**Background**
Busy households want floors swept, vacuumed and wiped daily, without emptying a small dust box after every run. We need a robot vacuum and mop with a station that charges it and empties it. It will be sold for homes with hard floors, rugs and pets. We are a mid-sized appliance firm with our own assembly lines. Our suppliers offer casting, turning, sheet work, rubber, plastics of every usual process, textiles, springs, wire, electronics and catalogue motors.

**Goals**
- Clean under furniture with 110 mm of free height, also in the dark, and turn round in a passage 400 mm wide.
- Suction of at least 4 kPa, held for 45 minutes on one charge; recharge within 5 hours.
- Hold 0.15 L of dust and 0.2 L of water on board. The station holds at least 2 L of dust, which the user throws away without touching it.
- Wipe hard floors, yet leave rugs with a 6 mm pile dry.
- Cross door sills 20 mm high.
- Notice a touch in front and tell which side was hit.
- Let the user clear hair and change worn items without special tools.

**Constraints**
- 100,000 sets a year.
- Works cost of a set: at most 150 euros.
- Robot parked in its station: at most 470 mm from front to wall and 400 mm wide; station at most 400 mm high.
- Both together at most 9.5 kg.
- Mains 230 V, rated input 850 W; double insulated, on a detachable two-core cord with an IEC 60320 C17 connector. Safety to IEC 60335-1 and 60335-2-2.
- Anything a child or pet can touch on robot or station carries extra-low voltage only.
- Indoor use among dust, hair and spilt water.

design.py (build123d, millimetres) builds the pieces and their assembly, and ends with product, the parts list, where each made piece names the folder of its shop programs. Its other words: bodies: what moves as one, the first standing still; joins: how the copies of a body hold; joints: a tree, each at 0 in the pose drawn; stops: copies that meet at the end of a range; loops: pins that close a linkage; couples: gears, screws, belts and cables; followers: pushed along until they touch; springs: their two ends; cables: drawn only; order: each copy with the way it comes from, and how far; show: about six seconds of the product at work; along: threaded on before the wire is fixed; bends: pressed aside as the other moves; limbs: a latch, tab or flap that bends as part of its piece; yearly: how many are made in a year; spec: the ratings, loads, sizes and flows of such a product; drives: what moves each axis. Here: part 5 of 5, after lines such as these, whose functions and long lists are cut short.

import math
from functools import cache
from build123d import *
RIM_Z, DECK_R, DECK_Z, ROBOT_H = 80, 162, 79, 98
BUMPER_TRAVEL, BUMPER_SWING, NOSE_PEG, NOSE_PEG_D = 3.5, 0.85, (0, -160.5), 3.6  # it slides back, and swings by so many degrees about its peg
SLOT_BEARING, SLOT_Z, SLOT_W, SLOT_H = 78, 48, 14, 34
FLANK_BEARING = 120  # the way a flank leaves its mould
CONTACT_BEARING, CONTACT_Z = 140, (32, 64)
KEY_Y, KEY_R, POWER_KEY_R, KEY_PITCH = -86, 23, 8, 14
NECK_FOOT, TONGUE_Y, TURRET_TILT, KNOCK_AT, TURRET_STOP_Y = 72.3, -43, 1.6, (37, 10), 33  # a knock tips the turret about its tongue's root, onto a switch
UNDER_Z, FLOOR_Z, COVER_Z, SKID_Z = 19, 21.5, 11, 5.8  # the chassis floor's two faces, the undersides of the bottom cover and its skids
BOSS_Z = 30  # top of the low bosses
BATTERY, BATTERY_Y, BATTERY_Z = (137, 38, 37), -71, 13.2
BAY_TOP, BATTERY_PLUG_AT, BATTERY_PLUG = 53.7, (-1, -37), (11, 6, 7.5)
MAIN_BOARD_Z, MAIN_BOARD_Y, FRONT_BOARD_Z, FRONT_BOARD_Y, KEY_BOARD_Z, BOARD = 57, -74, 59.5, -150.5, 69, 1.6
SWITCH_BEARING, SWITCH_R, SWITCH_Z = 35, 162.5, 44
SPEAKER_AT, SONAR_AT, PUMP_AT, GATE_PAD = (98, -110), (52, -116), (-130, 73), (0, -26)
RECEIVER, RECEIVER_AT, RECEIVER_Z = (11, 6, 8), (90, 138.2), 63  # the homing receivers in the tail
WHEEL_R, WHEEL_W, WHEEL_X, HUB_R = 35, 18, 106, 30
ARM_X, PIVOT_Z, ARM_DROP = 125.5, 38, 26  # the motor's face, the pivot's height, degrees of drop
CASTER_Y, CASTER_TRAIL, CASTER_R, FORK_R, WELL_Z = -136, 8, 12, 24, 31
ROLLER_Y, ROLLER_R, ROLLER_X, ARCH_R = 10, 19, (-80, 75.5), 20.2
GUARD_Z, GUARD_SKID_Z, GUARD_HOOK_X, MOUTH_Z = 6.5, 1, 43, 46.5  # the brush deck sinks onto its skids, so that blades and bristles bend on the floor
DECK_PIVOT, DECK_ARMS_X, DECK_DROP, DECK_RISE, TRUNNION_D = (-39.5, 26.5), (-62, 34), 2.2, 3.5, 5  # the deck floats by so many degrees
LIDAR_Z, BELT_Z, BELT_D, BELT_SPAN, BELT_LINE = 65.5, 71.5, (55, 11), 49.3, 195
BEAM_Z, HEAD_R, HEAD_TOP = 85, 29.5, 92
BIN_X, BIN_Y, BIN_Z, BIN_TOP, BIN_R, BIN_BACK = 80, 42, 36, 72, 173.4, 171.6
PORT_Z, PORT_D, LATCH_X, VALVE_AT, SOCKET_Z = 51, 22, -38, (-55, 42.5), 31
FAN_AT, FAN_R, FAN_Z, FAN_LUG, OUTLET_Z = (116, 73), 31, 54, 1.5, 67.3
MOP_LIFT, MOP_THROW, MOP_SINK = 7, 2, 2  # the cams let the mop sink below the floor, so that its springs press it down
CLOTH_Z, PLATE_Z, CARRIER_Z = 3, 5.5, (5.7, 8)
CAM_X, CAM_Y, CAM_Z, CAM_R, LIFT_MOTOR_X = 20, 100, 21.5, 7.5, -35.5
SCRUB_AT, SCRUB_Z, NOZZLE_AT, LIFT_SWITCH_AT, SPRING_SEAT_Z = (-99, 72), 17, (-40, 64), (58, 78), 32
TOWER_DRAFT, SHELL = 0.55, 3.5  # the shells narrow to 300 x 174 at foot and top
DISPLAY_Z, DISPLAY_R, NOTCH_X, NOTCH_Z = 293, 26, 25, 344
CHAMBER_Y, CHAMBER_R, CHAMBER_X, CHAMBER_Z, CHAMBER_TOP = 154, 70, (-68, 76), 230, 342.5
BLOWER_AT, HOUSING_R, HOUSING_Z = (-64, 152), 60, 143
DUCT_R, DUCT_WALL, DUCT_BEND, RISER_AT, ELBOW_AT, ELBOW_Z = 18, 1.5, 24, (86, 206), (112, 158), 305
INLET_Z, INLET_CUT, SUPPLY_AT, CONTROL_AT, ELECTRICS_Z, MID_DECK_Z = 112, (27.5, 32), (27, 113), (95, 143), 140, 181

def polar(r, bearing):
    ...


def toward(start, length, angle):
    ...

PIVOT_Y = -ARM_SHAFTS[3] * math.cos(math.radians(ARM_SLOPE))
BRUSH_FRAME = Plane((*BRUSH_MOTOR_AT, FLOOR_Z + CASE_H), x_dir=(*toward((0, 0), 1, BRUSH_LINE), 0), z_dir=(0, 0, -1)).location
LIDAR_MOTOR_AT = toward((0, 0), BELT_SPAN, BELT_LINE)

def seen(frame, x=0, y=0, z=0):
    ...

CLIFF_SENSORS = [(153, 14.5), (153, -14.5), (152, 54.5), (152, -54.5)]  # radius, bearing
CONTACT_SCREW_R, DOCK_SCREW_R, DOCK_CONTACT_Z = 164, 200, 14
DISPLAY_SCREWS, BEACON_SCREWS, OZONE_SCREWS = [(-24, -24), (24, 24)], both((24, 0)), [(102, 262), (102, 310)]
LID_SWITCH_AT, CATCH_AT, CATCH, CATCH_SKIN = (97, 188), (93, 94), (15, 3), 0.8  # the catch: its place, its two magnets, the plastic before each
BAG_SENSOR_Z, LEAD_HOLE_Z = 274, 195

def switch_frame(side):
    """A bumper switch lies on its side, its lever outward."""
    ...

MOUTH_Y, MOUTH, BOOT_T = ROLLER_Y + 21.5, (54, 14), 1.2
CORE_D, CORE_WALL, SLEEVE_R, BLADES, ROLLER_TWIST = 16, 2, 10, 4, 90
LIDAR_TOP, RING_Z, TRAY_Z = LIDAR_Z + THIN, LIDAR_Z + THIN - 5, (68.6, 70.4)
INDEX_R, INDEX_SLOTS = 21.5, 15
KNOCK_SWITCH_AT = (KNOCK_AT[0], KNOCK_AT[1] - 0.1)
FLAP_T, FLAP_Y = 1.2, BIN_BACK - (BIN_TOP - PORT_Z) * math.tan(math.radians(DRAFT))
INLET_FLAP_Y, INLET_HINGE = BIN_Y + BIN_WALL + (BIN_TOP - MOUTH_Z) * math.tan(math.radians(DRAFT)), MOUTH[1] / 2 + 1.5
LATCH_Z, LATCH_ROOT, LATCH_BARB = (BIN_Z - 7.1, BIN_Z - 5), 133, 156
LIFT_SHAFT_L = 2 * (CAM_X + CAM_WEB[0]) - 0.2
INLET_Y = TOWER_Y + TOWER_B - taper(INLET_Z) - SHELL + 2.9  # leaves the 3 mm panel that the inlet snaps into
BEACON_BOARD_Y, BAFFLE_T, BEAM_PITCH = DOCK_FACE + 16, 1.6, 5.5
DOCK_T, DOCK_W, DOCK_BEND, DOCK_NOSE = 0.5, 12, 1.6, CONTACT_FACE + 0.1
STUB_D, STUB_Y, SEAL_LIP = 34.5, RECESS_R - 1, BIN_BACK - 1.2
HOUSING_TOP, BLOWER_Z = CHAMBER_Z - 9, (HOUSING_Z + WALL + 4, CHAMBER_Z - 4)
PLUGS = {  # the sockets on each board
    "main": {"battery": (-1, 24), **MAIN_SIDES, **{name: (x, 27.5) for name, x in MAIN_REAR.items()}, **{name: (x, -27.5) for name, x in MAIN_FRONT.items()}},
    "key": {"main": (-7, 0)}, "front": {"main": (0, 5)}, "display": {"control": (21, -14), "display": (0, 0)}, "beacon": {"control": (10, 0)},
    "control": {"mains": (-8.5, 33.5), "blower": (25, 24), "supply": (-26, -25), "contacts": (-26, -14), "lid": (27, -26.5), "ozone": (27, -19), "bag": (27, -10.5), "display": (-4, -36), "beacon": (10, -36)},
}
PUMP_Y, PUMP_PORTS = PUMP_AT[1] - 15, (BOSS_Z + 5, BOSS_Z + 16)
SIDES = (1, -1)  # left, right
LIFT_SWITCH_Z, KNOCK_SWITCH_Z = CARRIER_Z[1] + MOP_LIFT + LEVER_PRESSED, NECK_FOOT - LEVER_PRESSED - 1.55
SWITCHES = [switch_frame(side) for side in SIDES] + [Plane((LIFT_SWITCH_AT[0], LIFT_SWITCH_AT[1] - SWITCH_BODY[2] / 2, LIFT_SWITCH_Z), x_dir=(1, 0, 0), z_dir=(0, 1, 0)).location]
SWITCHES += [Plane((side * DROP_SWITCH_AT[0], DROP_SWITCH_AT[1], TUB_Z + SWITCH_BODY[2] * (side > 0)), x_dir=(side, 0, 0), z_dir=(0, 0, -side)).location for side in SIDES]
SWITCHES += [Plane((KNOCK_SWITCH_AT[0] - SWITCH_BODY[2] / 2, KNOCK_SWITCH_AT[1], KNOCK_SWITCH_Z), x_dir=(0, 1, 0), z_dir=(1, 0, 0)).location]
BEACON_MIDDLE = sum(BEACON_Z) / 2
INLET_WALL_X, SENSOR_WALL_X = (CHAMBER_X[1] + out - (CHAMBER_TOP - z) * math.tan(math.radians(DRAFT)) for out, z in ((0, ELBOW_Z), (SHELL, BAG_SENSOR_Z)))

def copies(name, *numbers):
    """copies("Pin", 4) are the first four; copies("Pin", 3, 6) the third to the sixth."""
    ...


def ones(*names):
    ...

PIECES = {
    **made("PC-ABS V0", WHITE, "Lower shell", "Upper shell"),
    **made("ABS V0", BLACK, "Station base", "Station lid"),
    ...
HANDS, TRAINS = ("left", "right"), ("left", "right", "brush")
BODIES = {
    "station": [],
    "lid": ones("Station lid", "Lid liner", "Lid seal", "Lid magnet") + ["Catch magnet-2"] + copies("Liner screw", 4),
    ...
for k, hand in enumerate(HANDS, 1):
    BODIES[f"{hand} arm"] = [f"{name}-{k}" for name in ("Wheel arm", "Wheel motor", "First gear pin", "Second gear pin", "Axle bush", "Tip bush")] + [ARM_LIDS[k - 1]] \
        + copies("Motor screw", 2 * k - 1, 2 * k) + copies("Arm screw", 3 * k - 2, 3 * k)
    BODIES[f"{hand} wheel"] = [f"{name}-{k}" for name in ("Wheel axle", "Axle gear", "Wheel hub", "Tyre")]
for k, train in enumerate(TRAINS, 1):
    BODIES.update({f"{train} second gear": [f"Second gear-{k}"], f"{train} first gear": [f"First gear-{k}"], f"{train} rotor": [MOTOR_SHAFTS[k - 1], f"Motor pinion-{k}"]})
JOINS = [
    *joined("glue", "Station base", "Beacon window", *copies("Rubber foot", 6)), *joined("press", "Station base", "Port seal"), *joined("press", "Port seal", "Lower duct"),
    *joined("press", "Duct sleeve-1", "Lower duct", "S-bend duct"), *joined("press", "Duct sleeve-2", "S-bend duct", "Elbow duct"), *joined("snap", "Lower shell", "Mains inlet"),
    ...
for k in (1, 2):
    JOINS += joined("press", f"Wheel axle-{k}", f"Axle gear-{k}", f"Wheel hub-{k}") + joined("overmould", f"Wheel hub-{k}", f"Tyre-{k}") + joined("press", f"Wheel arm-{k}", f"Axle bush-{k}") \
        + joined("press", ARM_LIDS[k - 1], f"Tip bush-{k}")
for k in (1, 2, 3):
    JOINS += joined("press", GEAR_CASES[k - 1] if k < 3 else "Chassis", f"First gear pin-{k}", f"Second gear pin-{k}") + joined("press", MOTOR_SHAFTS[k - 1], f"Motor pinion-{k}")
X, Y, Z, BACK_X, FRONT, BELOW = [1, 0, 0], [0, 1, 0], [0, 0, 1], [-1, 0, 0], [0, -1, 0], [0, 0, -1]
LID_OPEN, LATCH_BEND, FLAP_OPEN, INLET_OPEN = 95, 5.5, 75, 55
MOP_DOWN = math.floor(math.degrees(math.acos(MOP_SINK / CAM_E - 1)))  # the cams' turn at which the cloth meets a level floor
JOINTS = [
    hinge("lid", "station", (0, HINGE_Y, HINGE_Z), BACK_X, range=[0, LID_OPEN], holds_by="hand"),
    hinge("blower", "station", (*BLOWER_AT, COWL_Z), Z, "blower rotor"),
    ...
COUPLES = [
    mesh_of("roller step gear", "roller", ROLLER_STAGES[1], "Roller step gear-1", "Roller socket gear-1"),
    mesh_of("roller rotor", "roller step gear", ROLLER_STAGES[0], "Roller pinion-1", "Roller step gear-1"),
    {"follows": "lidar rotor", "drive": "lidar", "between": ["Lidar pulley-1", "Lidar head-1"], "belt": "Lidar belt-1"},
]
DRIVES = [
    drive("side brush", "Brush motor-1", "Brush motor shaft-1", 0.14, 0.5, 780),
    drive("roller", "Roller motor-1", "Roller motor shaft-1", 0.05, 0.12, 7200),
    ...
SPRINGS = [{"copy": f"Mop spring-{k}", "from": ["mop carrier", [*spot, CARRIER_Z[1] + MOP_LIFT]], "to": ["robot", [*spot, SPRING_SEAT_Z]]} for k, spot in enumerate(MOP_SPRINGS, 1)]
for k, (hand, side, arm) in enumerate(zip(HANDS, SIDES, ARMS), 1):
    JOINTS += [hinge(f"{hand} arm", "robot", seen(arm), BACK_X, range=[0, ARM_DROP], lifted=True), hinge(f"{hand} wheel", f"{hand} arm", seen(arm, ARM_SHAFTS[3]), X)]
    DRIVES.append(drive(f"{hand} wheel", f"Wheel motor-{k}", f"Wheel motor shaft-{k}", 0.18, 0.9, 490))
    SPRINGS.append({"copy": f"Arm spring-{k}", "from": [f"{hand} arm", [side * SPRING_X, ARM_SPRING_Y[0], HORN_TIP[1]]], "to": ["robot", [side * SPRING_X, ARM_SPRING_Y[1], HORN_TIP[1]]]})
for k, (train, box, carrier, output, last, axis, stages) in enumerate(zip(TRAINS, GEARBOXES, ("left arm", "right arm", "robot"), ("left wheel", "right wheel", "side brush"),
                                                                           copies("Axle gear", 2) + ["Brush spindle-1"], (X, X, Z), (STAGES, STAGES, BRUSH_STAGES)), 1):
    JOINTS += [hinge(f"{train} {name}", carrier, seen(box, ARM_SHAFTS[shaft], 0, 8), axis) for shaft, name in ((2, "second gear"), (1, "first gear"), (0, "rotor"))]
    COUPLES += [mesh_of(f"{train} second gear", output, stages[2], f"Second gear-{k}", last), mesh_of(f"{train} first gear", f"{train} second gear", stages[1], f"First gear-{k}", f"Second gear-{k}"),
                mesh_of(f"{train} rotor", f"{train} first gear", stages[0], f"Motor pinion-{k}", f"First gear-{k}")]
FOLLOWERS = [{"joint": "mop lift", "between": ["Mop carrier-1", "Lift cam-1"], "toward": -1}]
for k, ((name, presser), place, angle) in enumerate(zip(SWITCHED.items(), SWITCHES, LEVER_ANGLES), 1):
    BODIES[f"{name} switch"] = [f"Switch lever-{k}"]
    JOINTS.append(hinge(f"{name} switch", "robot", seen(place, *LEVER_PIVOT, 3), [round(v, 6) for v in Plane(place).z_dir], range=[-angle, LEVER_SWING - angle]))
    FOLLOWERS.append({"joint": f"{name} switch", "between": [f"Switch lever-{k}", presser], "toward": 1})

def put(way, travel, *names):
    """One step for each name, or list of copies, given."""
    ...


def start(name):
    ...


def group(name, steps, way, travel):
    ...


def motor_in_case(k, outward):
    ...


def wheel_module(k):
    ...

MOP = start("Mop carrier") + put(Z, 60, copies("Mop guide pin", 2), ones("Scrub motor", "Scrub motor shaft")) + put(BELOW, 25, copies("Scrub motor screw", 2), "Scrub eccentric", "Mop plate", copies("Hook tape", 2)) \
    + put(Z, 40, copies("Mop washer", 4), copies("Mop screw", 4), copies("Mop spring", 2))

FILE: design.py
MOP_LIFTER = [{"put": ["Lift cam-2"], "path": [[-6.2, 0, 0], [0, 0, 70]]}, {"put": ["Lift shaft-1"], "path": [[7.3, 0, 0], [0, 0, 6], [LIFT_SHAFT_L - 6, 0, 0], [0, 0, 70]]},
              {"put": ["Lift cam-1"], "path": [[7.5, 0, 0], [0, 0, 70]]}, {"put": ones("Lift motor", "Lift motor shaft"), "path": [[-9, 0, 0], [0, 0, 70]]},
              *put(Z, 60, copies("Motor strap", 2), copies("Fitting screw", 4))]
ROLLER_GEARBOX = start("Roller gear case") + put(BACK_X, 30, ones("Roller motor", "Roller motor shaft")) \
    + put(X, 30, copies("Roller motor screw", 2), "Roller pinion", "Step gear pin", "Roller socket gear", "Roller step gear", "Roller gear lid")
ROLLER_DRIVE = start("Roller housing") + group("roller gearbox", ROLLER_GEARBOX, X, 60) + put(X, 30, copies("Roller gearbox screw", 2)) + put(Y, 20, "Suction boot")
BRUSH_DRIVE = put(Z, 70, *[f"{name}-3" for name in ("First gear pin", "Second gear pin", "Second gear", "First gear")], "Brush spindle") \
    + group("brush case", motor_in_case(3, BELOW), Z, 80) + put(BELOW, 30, copies("Floor screw", 7, 9))
ROLLER = start("Roller core") + put(X, 170, "Roller blades") + [{"put": [row], "from": X, "travel": 160, "lead": (ROLLER_X[1] - ROLLER_X[0]) * 360 / ROLLER_TWIST, "at": [0, ROLLER_Y, ROLLER_R]} for row in copies("Bristle row", 2)] \
    + put(X, 25, "Drive plug") + put(BACK_X, 25, "Idle plug", "Idle pin", ones("Idle bearing inner ring", "Idle bearing outer ring"), "Idle cap")
LIDAR = start("Lidar base") + put(BELOW, 25, ones("Lidar motor", "Lidar motor shaft"), "Index sensor") \
    + put(Z, 40, copies("Lidar motor screw", 2), ["Microswitch-6", "Switch lever-6"], "Lidar pulley", ones("Lidar bearing inner ring", "Lidar bearing outer ring"), "Lidar head", ones("Coupler stator", "Coupler rotor")) \
    + [{"put": ["Lidar belt-1"], "in_place": "wound"}] + put(Z, 40, "Laser ranger", copies("Ranger screw", 2), "Lidar hood", copies("Hood screw", 2))  # the belt is stretched on
TOP = start("Upper frame") + put(BELOW, 60, "Turret neck") + group("lidar", LIDAR, BELOW, 80) + put(BELOW, 60, copies("Lidar screw", 3), "Key board", copies("Key board screw", 2)) \
    + put(Z, 40, "Key pad", "Top panel", "Deck panel", "Turret cap") + put(BELOW, 60, copies("Panel screw", 8)) + put(Y, 20, "Rear band")
BUMPER = start("Bumper") + put(FRONT, 25, "Front window", "Rubbing strip") + put(BELOW, 70, "Bumper rim", "Bumper foot") \
    + [step for k, side in enumerate(SIDES, 1) for step in put((*polar(-1, side * SLOT_BEARING), 0), 15, f"Side window-{k}")]
BIN = start("Bin") + put(FRONT, 25, "Tank valve") + put(Y, 15, "Port flap") + [{"put": ["Inlet flap-1"], "path": [[0, 8, 0], [0, 0, 40]]}] + put(BELOW, 25, "Bin latch", copies("Latch screw", 2)) \
    + put(Z, 30, "Bin lid", "Filter grid", ones("HEPA filter", "Filter band"), "Filler plug") + group("filter cover", start("Filter cover") + put(BELOW, 15, "Cover seal"), Z, 30)
CASTER = start("Caster fork") + put(Z, 30, "Caster stem") + put(BELOW, 30, "Caster roller") + put(X, 45, "Caster pin") + put(Z, 30, "Caster socket") + put(BACK_X, 9, "Caster clip")
SIDE_BRUSH = start("Side brush") + put(BELOW, 12, copies("Bristle tuft", 3))
ROBOT = start("Chassis") + group("mop", MOP, BELOW, 60) + MOP_LIFTER + group("caster", CASTER, BELOW, 50) \
    + put(Z, 70, copies("Cliff sensor", 4), "Carpet sensor", "Speaker", "Battery connector", *[[f"Microswitch-{k}", f"Switch lever-{k}"] for k in (1, 2, 3)]) \
    + group("roller drive", ROLLER_DRIVE, Z, 80) + put(Z, 70, copies("Pivot cap", 2), copies("Pivot screw", 4), "Valve socket", copies("Fitting screw", 7, 8)) \
    + wheel_module(1) + wheel_module(2) + BRUSH_DRIVE \
    + put(Z, 70, "Water pump", ones("Fan", "Fan impeller"), "Fan seal") + group("hood", start("Fan hood") + put(BACK_X, 15, "Outlet gasket"), Z, 40) \
    + put(Z, 70, copies("Fan and pump screw", 5), copies("Wall sensor", 2), copies("Homing receiver", 2), copies("Fitting screw", 5, 6), "Bumper spring", copies("Charging contact", 2), copies("Strip screw", 4),
          "Counterweight", copies("Weight screw", 2), "Main board", copies("Board screw", 4)) + put(FRONT, 40, "Front board", copies("Board screw", 5, 6)) \
    + put((*polar(1, FLANK_BEARING), 0), 40, "Left flank") + put((*polar(1, -FLANK_BEARING), 0), 40, "Right flank") + put(Z, 60, copies("Flank screw", 4)) \
    + group("top", TOP, Z, 80) + put(BELOW, 30, copies("Frame screw", 8)) + group("bumper", BUMPER, FRONT, 200) \
    + group("pack", start("Battery") + put(Z, 10, "Battery pad"), BELOW, 60) + put(BELOW, 30, "Bottom cover", copies("Cover screw", 6)) \
    + [{"group": "roller", "steps": ROLLER}, {"put": ["@roller"], "path": [[-5.7, 0, 0], [0, 0, -50]]}] + group("guard", start("Roller guard") + put(BELOW, 15, "Squeegee"), BELOW, 30) \
    + group("side brush", SIDE_BRUSH, BELOW, 20) + put(BELOW, 20, "Side brush screw", "Mop cloth") + group("bin", BIN, Y, 150)
BLOWER = start("Blower housing") + put(Z, 100, "Exhaust foam", "Blower jacket", "Blower mount", ones("Blower motor", "Blower rotor"), "Blower seal")
CHAMBER = start("Bag chamber") + group("blower", BLOWER, BELOW, 30) + put(BELOW, 100, copies("Blower screw", 3)) + put(Z, 120, "Blower filter") + put(BACK_X, 20, "Collar gasket") \
    + put(FRONT, 25, "Display board", "LED display", copies("Display screw", 2)) + put(X, 40, "Ozone unit", copies("Ozone screw", 2), "Bag sensor") + put(BELOW, 10, "Lid switch") \
    + put(X, 40, "Elbow ring", "Elbow duct") + put(BELOW, 30, "Duct sleeve-2", "S-bend duct", "Duct sleeve-1")
LID = start("Lid liner") + put(Z, 20, "Lid magnet", "Catch magnet-2", "Station lid") + put(BELOW, 20, copies("Liner screw", 4), "Lid seal")
BASE = start("Station base") + put(BELOW, 10, copies("Rubber foot", 6)) + [{"put": ["Lower duct-1"], "path": [[0, 5.2, 2.9], [0, 0, 110]]}] + put(FRONT, 30, "Port seal", "Beacon window") \
    + [step for k, side in enumerate(SIDES, 1) for step in put((*polar(1, side * CONTACT_BEARING), 0), 30, f"Dock contact-{k}")] + put(Z, 110, copies("Dock contact screw", 2)) \
    + put(Y, 50, "Beacon baffle", "Beacon board", copies("Beacon screw", 2))
# The base goes on after the chamber's screws, which it covers. Its leads and the chamber's are then plugged in through the mid deck's hatch, before the upper shell goes on.
STATION = start("Lower shell") + put(Y, 45, "Mains inlet") + put(Z, 120, "Power supply", "Control board", copies("Electrics screw", 8)) \
    + group("mid deck", start("Mid deck") + put(BELOW, 20, "Exhaust duct") + put(Z, 20, "Housing seal"), Z, 120) + put(Z, 120, copies("Mid deck screw", 3)) \
    + group("chamber", CHAMBER, Z, 140) + put(BELOW, 110, copies("Chamber screw", 4)) + group("base", BASE, BELOW, 150) + put(BELOW, 25, copies("Base screw", 4)) \
    + group("upper shell", start("Upper shell") + put(Y, 15, "Display lens") + put(BELOW, 20, "Catch magnet-1"), Z, 170) + put(Z, 120, copies("Shell screw", 5), "Dust bag") \
    + group("lid", LID, Z, 25) + put(X, 30, "Hinge pin-1") + put(BACK_X, 30, "Hinge pin-2")


# Electrics
# Mains 230 V, 4 A, fused in the inlet; the station is double insulated. Both poles feed the 24 V supply and the control board, where a triac switches the blower (850 W)
#   at the zero crossing, behind a 16 A relay that closes and opens without current. The lid's reed switch lies in the relay's coil circuit.
# 24 V, 1.9 A from that supply: relay coil, ozone unit, and through a switch on the control board the dock's two contacts. 5 V, 0.3 A from its converter: display and beacon boards, bag sensor.
# Robot and station talk over the contacts: the robot keys a load, which the station reads at its shunt, and the station keys its switch.
# The beacon sends three coded beams. The nose's receivers find them, and the two in the tail and the gyro keep the reversing robot on the middle one.
# 14.4 V, 6 A (9 A on a sill) from the pack, through a 10 A fuse and a latch that the power key sets and the processor holds. The contacts feed a charger of 1.7 A and 16.8 V.
#   Wheels (1.8 A), roller (2 A), side brush (1.2 A), scrub (1 A) and lift (0.3 A) hang on DRV8870 bridges with these limits; the processor reads their shunts, and stops a jammed one.
#   The fan has its own driver (3.1 A).
# 5 V, 1.5 A from the main board: pump and lidar motor on low-side switches, ranger through the rotary coupler, carpet sensor, speaker.
# 3.3 V, 0.5 A from the main board: processor, gyro, radio, key and front boards, wheel encoders, homing receivers, index, cliff and wall sensors, and the six microswitches.
# Each of these has its own lead; the lidar's three share one socket, as do each wheel's two. The processor stops all drives at a key, a dropped wheel or a cliff.
# Plugs are keyed by series and pin count: lid switch, pump and carpet sensor end in JST ZH, which fits none of the PH sockets beside them, and the charging lead in a three-way XH.

def lead(body, d, *corners, finish="black rubber", ends_on=None, beside=0.0):
    """A cable along straight runs with rounded corners; its last run may lie on another body. beside: how far it runs off that line."""
    points, through = [Vector(corner) for corner in corners], []
    before, across = Vector(0, 0, 1), Vector(1, 0, 0)
    for k, (a, b) in enumerate(zip(points, points[1:])):
        way, long, last = (b - a).normalized(), (b - a).length, k == len(points) - 2
        if k:
            across -= (before + way) * across.dot(way) / (1 + before.dot(way))
        before, room = way, min(3.5 * d, long * (0.9 if k == 0 or last else 0.48))
        for spot in (a if k == 0 else a + way * room, b if last else b - way * room):
            through.append([ends_on if last and ends_on else body, [round(v, 2) for v in spot + across * beside], [round(v, 3) for v in way]])
    return [{"d": d, "finish": finish, "through": through}]


def twin(body, d, *corners, poles=(-1, 1), row=0, **more):
    """Feed and return, side by side; poles: where their pins stand in the plug that they leave, along x (row 0) or y (row 1)."""
    wires = lead(body, d, *corners, finish="red rubber", beside=-d / 2, **more) + lead(body, d, *corners, beside=d / 2, **more)
    for wire, pole in zip(wires, poles):
        wire["through"][0][1][row] = corners[0][row] + pole
    return wires


def from_main(name, d, *corners, high=70, kind=twin, **more):
    x, y = PLUGS["main"][name]
    return kind("robot", d, (x, MAIN_BOARD_Y + y, MAIN_BOARD_Z + 5), (x, MAIN_BOARD_Y + y, high), *corners, **more)


def from_control(name, d, *corners, kind=twin, **more):
    x, y = (middle + off for middle, off in zip(CONTROL_AT, PLUGS["control"][name]))
    return kind("station", d, (x, y, ELECTRICS_Z + 6), (x, y, ELECTRICS_Z + 18), *corners, **more)


def drop(spot, *heights):
    return [(*spot, z) for z in heights]


TAB_Y, HOSE, BATTERY_LEAD_Z = INLET_Y - 31, 4, MAIN_BOARD_Z + 5.5
ZH_PITCH = 1.5  # of the JST ZH plugs
MAINS_AT, BLOWER_PLUG = ([middle + off for middle, off in zip(CONTROL_AT, PLUGS["control"][name])] for name in ("mains", "blower"))
CABLES = [
    *twin("robot", 1.8, (BATTERY_PLUG_AT[0], MAIN_BOARD_Y + PLUGS["main"]["battery"][1], BATTERY_LEAD_Z), *drop((BATTERY_PLUG_AT[0], -34), BATTERY_LEAD_Z, 34), (*BATTERY_PLUG_AT, FLOOR_Z + 1), poles=(-4, 4)),
    *twin("robot", 1.5, (BATTERY_PLUG_AT[0], BATTERY_PLUG_AT[1] - 3, UNDER_Z - 2), (BATTERY_PLUG_AT[0], BATTERY_Y + BATTERY[1] / 2 - 1.2, UNDER_Z - 2)),  # the pack unplugs under the bottom cover
    *from_main("pump", 1, (-75, -33, 70), (-80, 28, 70), (-96, 38, 66), (-118, 52, 60), *drop((PUMP_AT[0], PUMP_AT[1] + 15), 60, BOSS_Z + 19.8), poles=(-ZH_PITCH / 2, ZH_PITCH / 2)),
    *from_main("scrub", 1, (-73, -31, 69), (-77, 31, 69), (-96, 41, 71), *drop((SCRUB_AT[0] - 7, SCRUB_AT[1]), 71, 64), high=69, ends_on="mop carrier"),
    *from_main("lift", 1, (-70, -29, 68), *drop((-71.5, 38.3), 68, 29), (-71.3, CAM_Y - 4, 29), (LIFT_MOTOR_X - 26.5, CAM_Y - 4, CAM_Z), high=68),
    *from_main("mop switch", 0.9, (73, -38, 68), (71.5, -10, 68), *drop((71.5, 38), 68, 30), (70, 68, 30), (LIFT_SWITCH_AT[0] + 5, LIFT_SWITCH_AT[1], LIFT_SWITCH_Z + 4), high=68),
    *from_main("turret switch", 0.9, (66, -36, 66), (52, 2, 57), *drop((KNOCK_SWITCH_AT[0], KNOCK_SWITCH_AT[1] - 5), 57, KNOCK_SWITCH_Z - 4), high=66),
    *from_main("roller", 1.3, (30, -33, 62), (33, -31, 42.7), (41.5, -31, 42.7), ends_on="brush deck"),
    *from_main("fan", 1.5, (76, -20, 70), (80, 26, 70), *drop((95, 35), 70, 31), (99, 47, 31), (*toward(FAN_AT, 19, 235), 31), poles=(-3.75, -1.25)),
    *from_main("lidar", 1, *drop((-19, -34), 70, 52), *drop((0, 0), 52, RING_Z + 0.4), poles=(-6, -4)),
    *from_main("lidar", 0.9, *drop((-21, -34), 70, 44), *drop(toward(LIDAR_MOTOR_AT, 9.2, BELT_LINE), 44, LIDAR_Z - 14.5), poles=(4, 6)),
    *from_main("lidar", 0.9, *drop((-16, -34), 70, 57), *drop((0, -INDEX_R), 57, LIDAR_Z - 1), poles=(0, 2)),
    *twin("lidar", 0.9, *drop((0, 0), TRAY_Z[1] + 1, 75), *drop((0, 12), 75, BEAM_Z - 6)),
    *from_main("keys", 0.8, (-11, -101.5, 68), (-7, -98, KEY_BOARD_Z - 1.5), (PLUGS["key"]["main"][0], KEY_Y, KEY_BOARD_Z - 1.5), high=68, poles=(-5, -3)),
    *from_main("front", 1.3, (0, -122, 70), *[(0, y, FRONT_BOARD_Z + PLUGS["front"]["main"][1]) for y in (-134, FRONT_BOARD_Y + 4.5)], poles=(-4, -2)),
    *from_main("carpet", 1, *drop(SONAR_AT, 70, FLOOR_Z + 5), poles=(-ZH_PITCH, 0)),
    *from_main("speaker", 0.9, (70, -110, 69), *drop((SPEAKER_AT[0] - 5, SPEAKER_AT[1]), 60, FLOOR_Z + 5.5)),
    *from_main("brush", 1, (-52, -110, 70.5), seen(BRUSH_FRAME, 9.2, 0, -33)),
    # water hoses: from the tank's valve to the pump, and from the pump to the nozzle over the cloth
    *lead("robot", HOSE, (VALVE_AT[0] - 11, BIN_Y - 9, VALVE_AT[1]), (-93, BIN_Y - 9, VALVE_AT[1]), (-97, PUMP_Y, PUMP_PORTS[1]), (PUMP_AT[0] + 15, PUMP_Y, PUMP_PORTS[1]), finish="white rubber"),
    *lead("robot", HOSE, (PUMP_AT[0] + 15, PUMP_Y, PUMP_PORTS[0]), (-97, PUMP_Y, PUMP_PORTS[0]), (-91, 36.5, 35), (-68, 37, 33), (-68, 60, 33), *drop(NOZZLE_AT, 33, CARRIER_Z[1] + 8 + MOP_LIFT), finish="white rubber",
         ends_on="mop carrier"),

    *[lead("station", 2, (side * 7, TAB_Y, INLET_Z + 3), (side * 7, 197, INLET_Z + 3), (14, 192 - 2 * side, 128), (56, 180 - 2 * side, 150), (70, 183.8 - 1.1 * side, 147), (MAINS_AT[0] - 3.75 * side, 183.8 - 1.1 * side, 146),
           (MAINS_AT[0] - 3.75 * side, MAINS_AT[1] + 2, 146), finish=colour)[0] for side, colour in ((1, "brown rubber"), (-1, "blue rubber"))],
    *[lead("station", 2, *drop((BLOWER_PLUG[0], BLOWER_PLUG[1] - 4 * side), ELECTRICS_Z + 22, 173 - 2 * side), (82, 144 - 1.1 * side, 174), (70, 144 - 1.1 * side, LEAD_HOLE_Z), (42, 149 - 1.1 * side, LEAD_HOLE_Z),
           (20, BLOWER_AT[1] + 20.1 - 1.1 * side, LEAD_HOLE_Z),
           *drop((BLOWER_AT[0] + 38, BLOWER_AT[1] + 20.1 - 1.1 * side), LEAD_HOLE_Z, BLOWER_Z[0] + 26), (BLOWER_AT[0] + 38, BLOWER_AT[1] + 4 - 2 * side, BLOWER_Z[0] + 22), finish=colour)[0]
      for side, colour in ((1, "brown rubber"), (-1, "blue rubber"))],
    *[lead("station", 1.8, (x, TAB_Y, INLET_Z + 5), (x, 199, INLET_Z + 6), (SUPPLY_AT[0] + x / 2, 190, 160), *drop((SUPPLY_AT[0] + x / 2, SUPPLY_AT[1] + 33), 160, ELECTRICS_Z + 11), finish=colour)[0]
      for x, colour in ((7, "brown rubber"), (-7, "blue rubber"))],
    *from_control("supply", 1.5, (60, 108, 171), *drop((SUPPLY_AT[0], SUPPLY_AT[1] - 33), 171, ELECTRICS_Z + 11)),
    *from_control("contacts", 1.5, (110, 140, 166), (130, 140, 162), *drop((136, 160), 150, 22), (*polar(DOCK_SCREW_R + 3.5, CONTACT_BEARING), DOCK_CONTACT_Z + DOCK_T / 2), kind=lead, finish="red rubber"),
    *from_control("contacts", 1.5, (62, 150, 163), *drop((56, 196), 163, 110), (-60, 196, 110), *drop((-136, 160), 110, 22), (*polar(DOCK_SCREW_R + 3.5, -CONTACT_BEARING), DOCK_CONTACT_Z + DOCK_T / 2), kind=lead),
    *from_control("beacon", 0.8, (129, 136, 158), (130, 175, 150), (116, 183, 100), (66, 185, 92), (40, BEACON_BOARD_Y + 7, BEACON_MIDDLE), (18, BEACON_BOARD_Y + 3, BEACON_MIDDLE),
                  (10, BEACON_BOARD_Y + 3, BEACON_MIDDLE), poles=(-2, 0)),
    *from_control("display", 0.8, *drop((92, 106), 172, 205), (70, 77, 218), (21, 76.6, 228), (21, 76.6, DISPLAY_Z - 14), poles=(-4, -2)),
    *from_control("lid", 0.9, *drop((118, 120), 172, 332), *drop(LID_SWITCH_AT, 332, CHAMBER_TOP - SHELL - 1), poles=(-ZH_PITCH / 2, ZH_PITCH / 2), row=1),
    *from_control("bag", 0.9, *drop((116, 131), 172, 205), (86, 132, 240), (86, ELBOW_AT[1], BAG_SENSOR_Z), (SENSOR_WALL_X + 1, ELBOW_AT[1], BAG_SENSOR_Z)),
    *from_control("ozone", 1, *drop((112, 122), 172, 205), *drop((96, 106), 240, OZONE_SCREWS[0][1] + 5)),
]
for hand, s in zip(HANDS, SIDES):
    CABLES += [
        *from_main(f"{hand} wheel", 1.5, *drop((s * 82, PIVOT_Y), 70, PIVOT_Z + 9.5), (s * (ARM_X - 32.4), PIVOT_Y, PIVOT_Z + 9.5), ends_on=f"{hand} arm", poles=(-5, -3)),
        *from_main(f"{hand} wheel", 0.9, *drop((s * 79, PIVOT_Y - 3), 68, PIVOT_Z + 4), (s * (ARM_X - 36.8), PIVOT_Y - 3, PIVOT_Z + 4), high=68, ends_on=f"{hand} arm"),  # encoder
        *from_main(f"{hand} wheel switch", 0.9, (s * 95, -34, 70), (s * 120, -35, 68), seen(SWITCHES[3 + (s < 0)], -5.1, -4, 2.9)),
        *from_main(f"{hand} tail", 0.9, (s * 76, -30, 70.5), (s * 84, 24, 72), (s * 86, 38, 60), (s * 85.6, 44, 33), *drop((s * 85.6, 108), 33, 57), (s * 97, 119, 58), (s * 97, 130, RECEIVER_Z + 4),
                   (s * (RECEIVER_AT[0] + 4), RECEIVER_AT[1] - RECEIVER[1] / 2, RECEIVER_Z + 4), high=70.5),
        *from_main("charge", 1.5, (s * 42, -43, 70), (s * 78, -22, 69), (s * 82, 26, 68), *drop((s * 85.6, 38.5), 66, 28), (s * 85.6, 105, 28), (s * 99, 108, 33),
                  (*polar(CONTACT_SCREW_R - 3.5, s * CONTACT_BEARING), CONTACT_Z[0] + 0.25), kind=lead, finish="red rubber" if s > 0 else "black rubber"),
        *from_main(f"{hand} nose cliff", 1, (s * 32.5, -118, 70), (s * 33, -133, 66), *drop((s * 41.5, -147), 62, FLOOR_Z + 6), poles=(-2, 0)),
        *from_main(f"{hand} bumper", 0.9, (s * 80, -114, 69), (s * 84, -120, SWITCH_Z + 3), seen(switch_frame(s), 0, -4, 2.9)),
        *from_main(f"{hand} cliff", 1, (s * 90, -106, 62), *drop(polar(CLIFF_SENSORS[2][0], s * CLIFF_SENSORS[2][1]), 62, FLOOR_Z + 6), poles=(-2, 0)),
        *from_main(f"{hand} wall", 1, (s * 97, -88, 66), (s * 130, -80, 66), (s * 145, -72, 66), (s * 155, -45, 65), (*polar(160, s * SLOT_BEARING), SLOT_Z + 10), poles=(-2, 0)),
    ]


def run(way, seconds, **more):
    turn = math.degrees(way / WHEEL_R)
    return {"move": {"travel": way, "left wheel": turn, "right wheel": turn, "caster roller": math.degrees(way / CASTER_R), **more}, "seconds": seconds}


product = {
    "name": "Robot vacuum and mop with emptying station",
    "yearly": 100000,

    "pieces": PIECES,
    "bodies": BODIES,
    "joins": JOINS,
    "joints": JOINTS,
    "couples": COUPLES,
    "drives": DRIVES,
    "springs": SPRINGS,
    "loops": [{"between": ["mop plate", "eccentric"], "at": [SCRUB_AT[0], SCRUB_AT[1] + MOP_THROW, PLATE_Z + MOP_LIFT + 3.5], "axis": Z, "type": "slot", "along": Y}],
    "followers": FOLLOWERS,
    "stops": [{"joint": "bumper.slide", "at": end, "between": ["Bumper foot-1", "Bottom cover-1"]} for end in (0, BUMPER_TRAVEL)]
    + [{"joint": "brush deck", "at": end, "between": ["Roller housing-1", other]} for end, other in ((-DECK_DROP, "Chassis-1"), (DECK_RISE, "Upper frame-1"))]
    + [{"joint": "travel", "at": 0, "between": ["Left flank-1", "Station base-1"]}, {"joint": "turret", "at": TURRET_TILT, "between": ["turret", "Lidar base-1"]}],
    "limbs": [{"name": "latch", "of": "Bin latch-1", "box": [[LATCH_X - 9, LATCH_ROOT, FLOOR_Z], [LATCH_X + 9, BIN_BACK, BIN_Z]], "at": [LATCH_X, LATCH_ROOT, LATCH_Z[1]], "axis": X, "range": [0, LATCH_BEND]},
              {"name": "flap", "of": "Port flap-1", "box": [[-PORT_D, -PORT_D, -0.1], [PORT_D, PORT_D / 2, FLAP_T + 0.1]], "at": [0, FLAP_Y + FLAP_T + 0.1, PORT_Z + PORT_D / 2], "axis": X, "range": [0, FLAP_OPEN]},
              {"name": "inlet flap", "of": "Inlet flap-1", "box": [[-MOUTH[0], -MOUTH[1], -0.1], [MOUTH[0], INLET_HINGE, 1]], "at": [0, INLET_FLAP_Y + 0.8, MOUTH_Z + INLET_HINGE], "axis": X, "range": [0, INLET_OPEN]},
              {"name": "turret", "of": "Turret neck-1", "box": [[-50, TONGUE_Y, NECK_FOOT - 1], [50, 50, ROBOT_H]], "at": [0, TONGUE_Y, NECK_FOOT], "axis": BACK_X, "range": [0, TURRET_TILT], "with": ["Turret cap-1"]}],
    "bends": [["Bumper spring-1", "Bumper-1"], ["Port seal-1", "Bin-1"]] + [["Suction boot-1", other] for other in ones("Chassis", "Upper frame", "Bin", "Inlet flap")]
    + [[f"Dock contact-{k}", f"Charging contact-{k}"] for k in (1, 2)],
    "cables": CABLES,
    "order": STATION + group("robot", ROBOT, FRONT, 200),
    "show": [
        run(120, 1.2, lidar=720),
        {"move": {"mop cam": MOP_DOWN, "lidar": 1080, "inlet flap": INLET_OPEN}, "seconds": 0.5},
        run(210, 1, lidar=1800, roller=900, scrub=720, fan=1080, **{"side brush": 540, "brush deck": DECK_RISE}),
        run(300, 1, lidar=2520, roller=1800, scrub=1440, fan=2160, **{"side brush": 1080, "brush deck": 0}),
        {"move": {"bumper.slide": BUMPER_TRAVEL / 2, "bumper.turn": BUMPER_SWING, "turret": TURRET_TILT, "lidar": 2700}, "seconds": 0.25},
        {"move": {"bumper.slide": 0, "bumper.turn": 0, "turret": 0, "mop cam": 0, "inlet flap": 0, "lidar": 3060}, "seconds": 0.5},
        run(0, 1.6, lidar=4140),
        {"move": {"blower": 720, "flap": FLAP_OPEN}, "seconds": 0.4},
        {"move": {"blower": 1440, "flap": 0}, "seconds": 0.4},
        {"move": {"lid": LID_OPEN}, "seconds": 1},
    ],
    "spec": {"grams": 8300, "volts": 230, "watts": 850,
             "flows": [{"of": "air", "in": [0, ROLLER_Y + 12, MOUTH_Z], "out": [0, BIN_Y + 1, MOUTH_Z], "bore": 10},
                       {"of": "air", "in": [0, STUB_Y + 3, PORT_Z], "out": [CHAMBER_X[1] + SHELL + 3, ELBOW_AT[1], ELBOW_Z], "bore": 22}]},
}
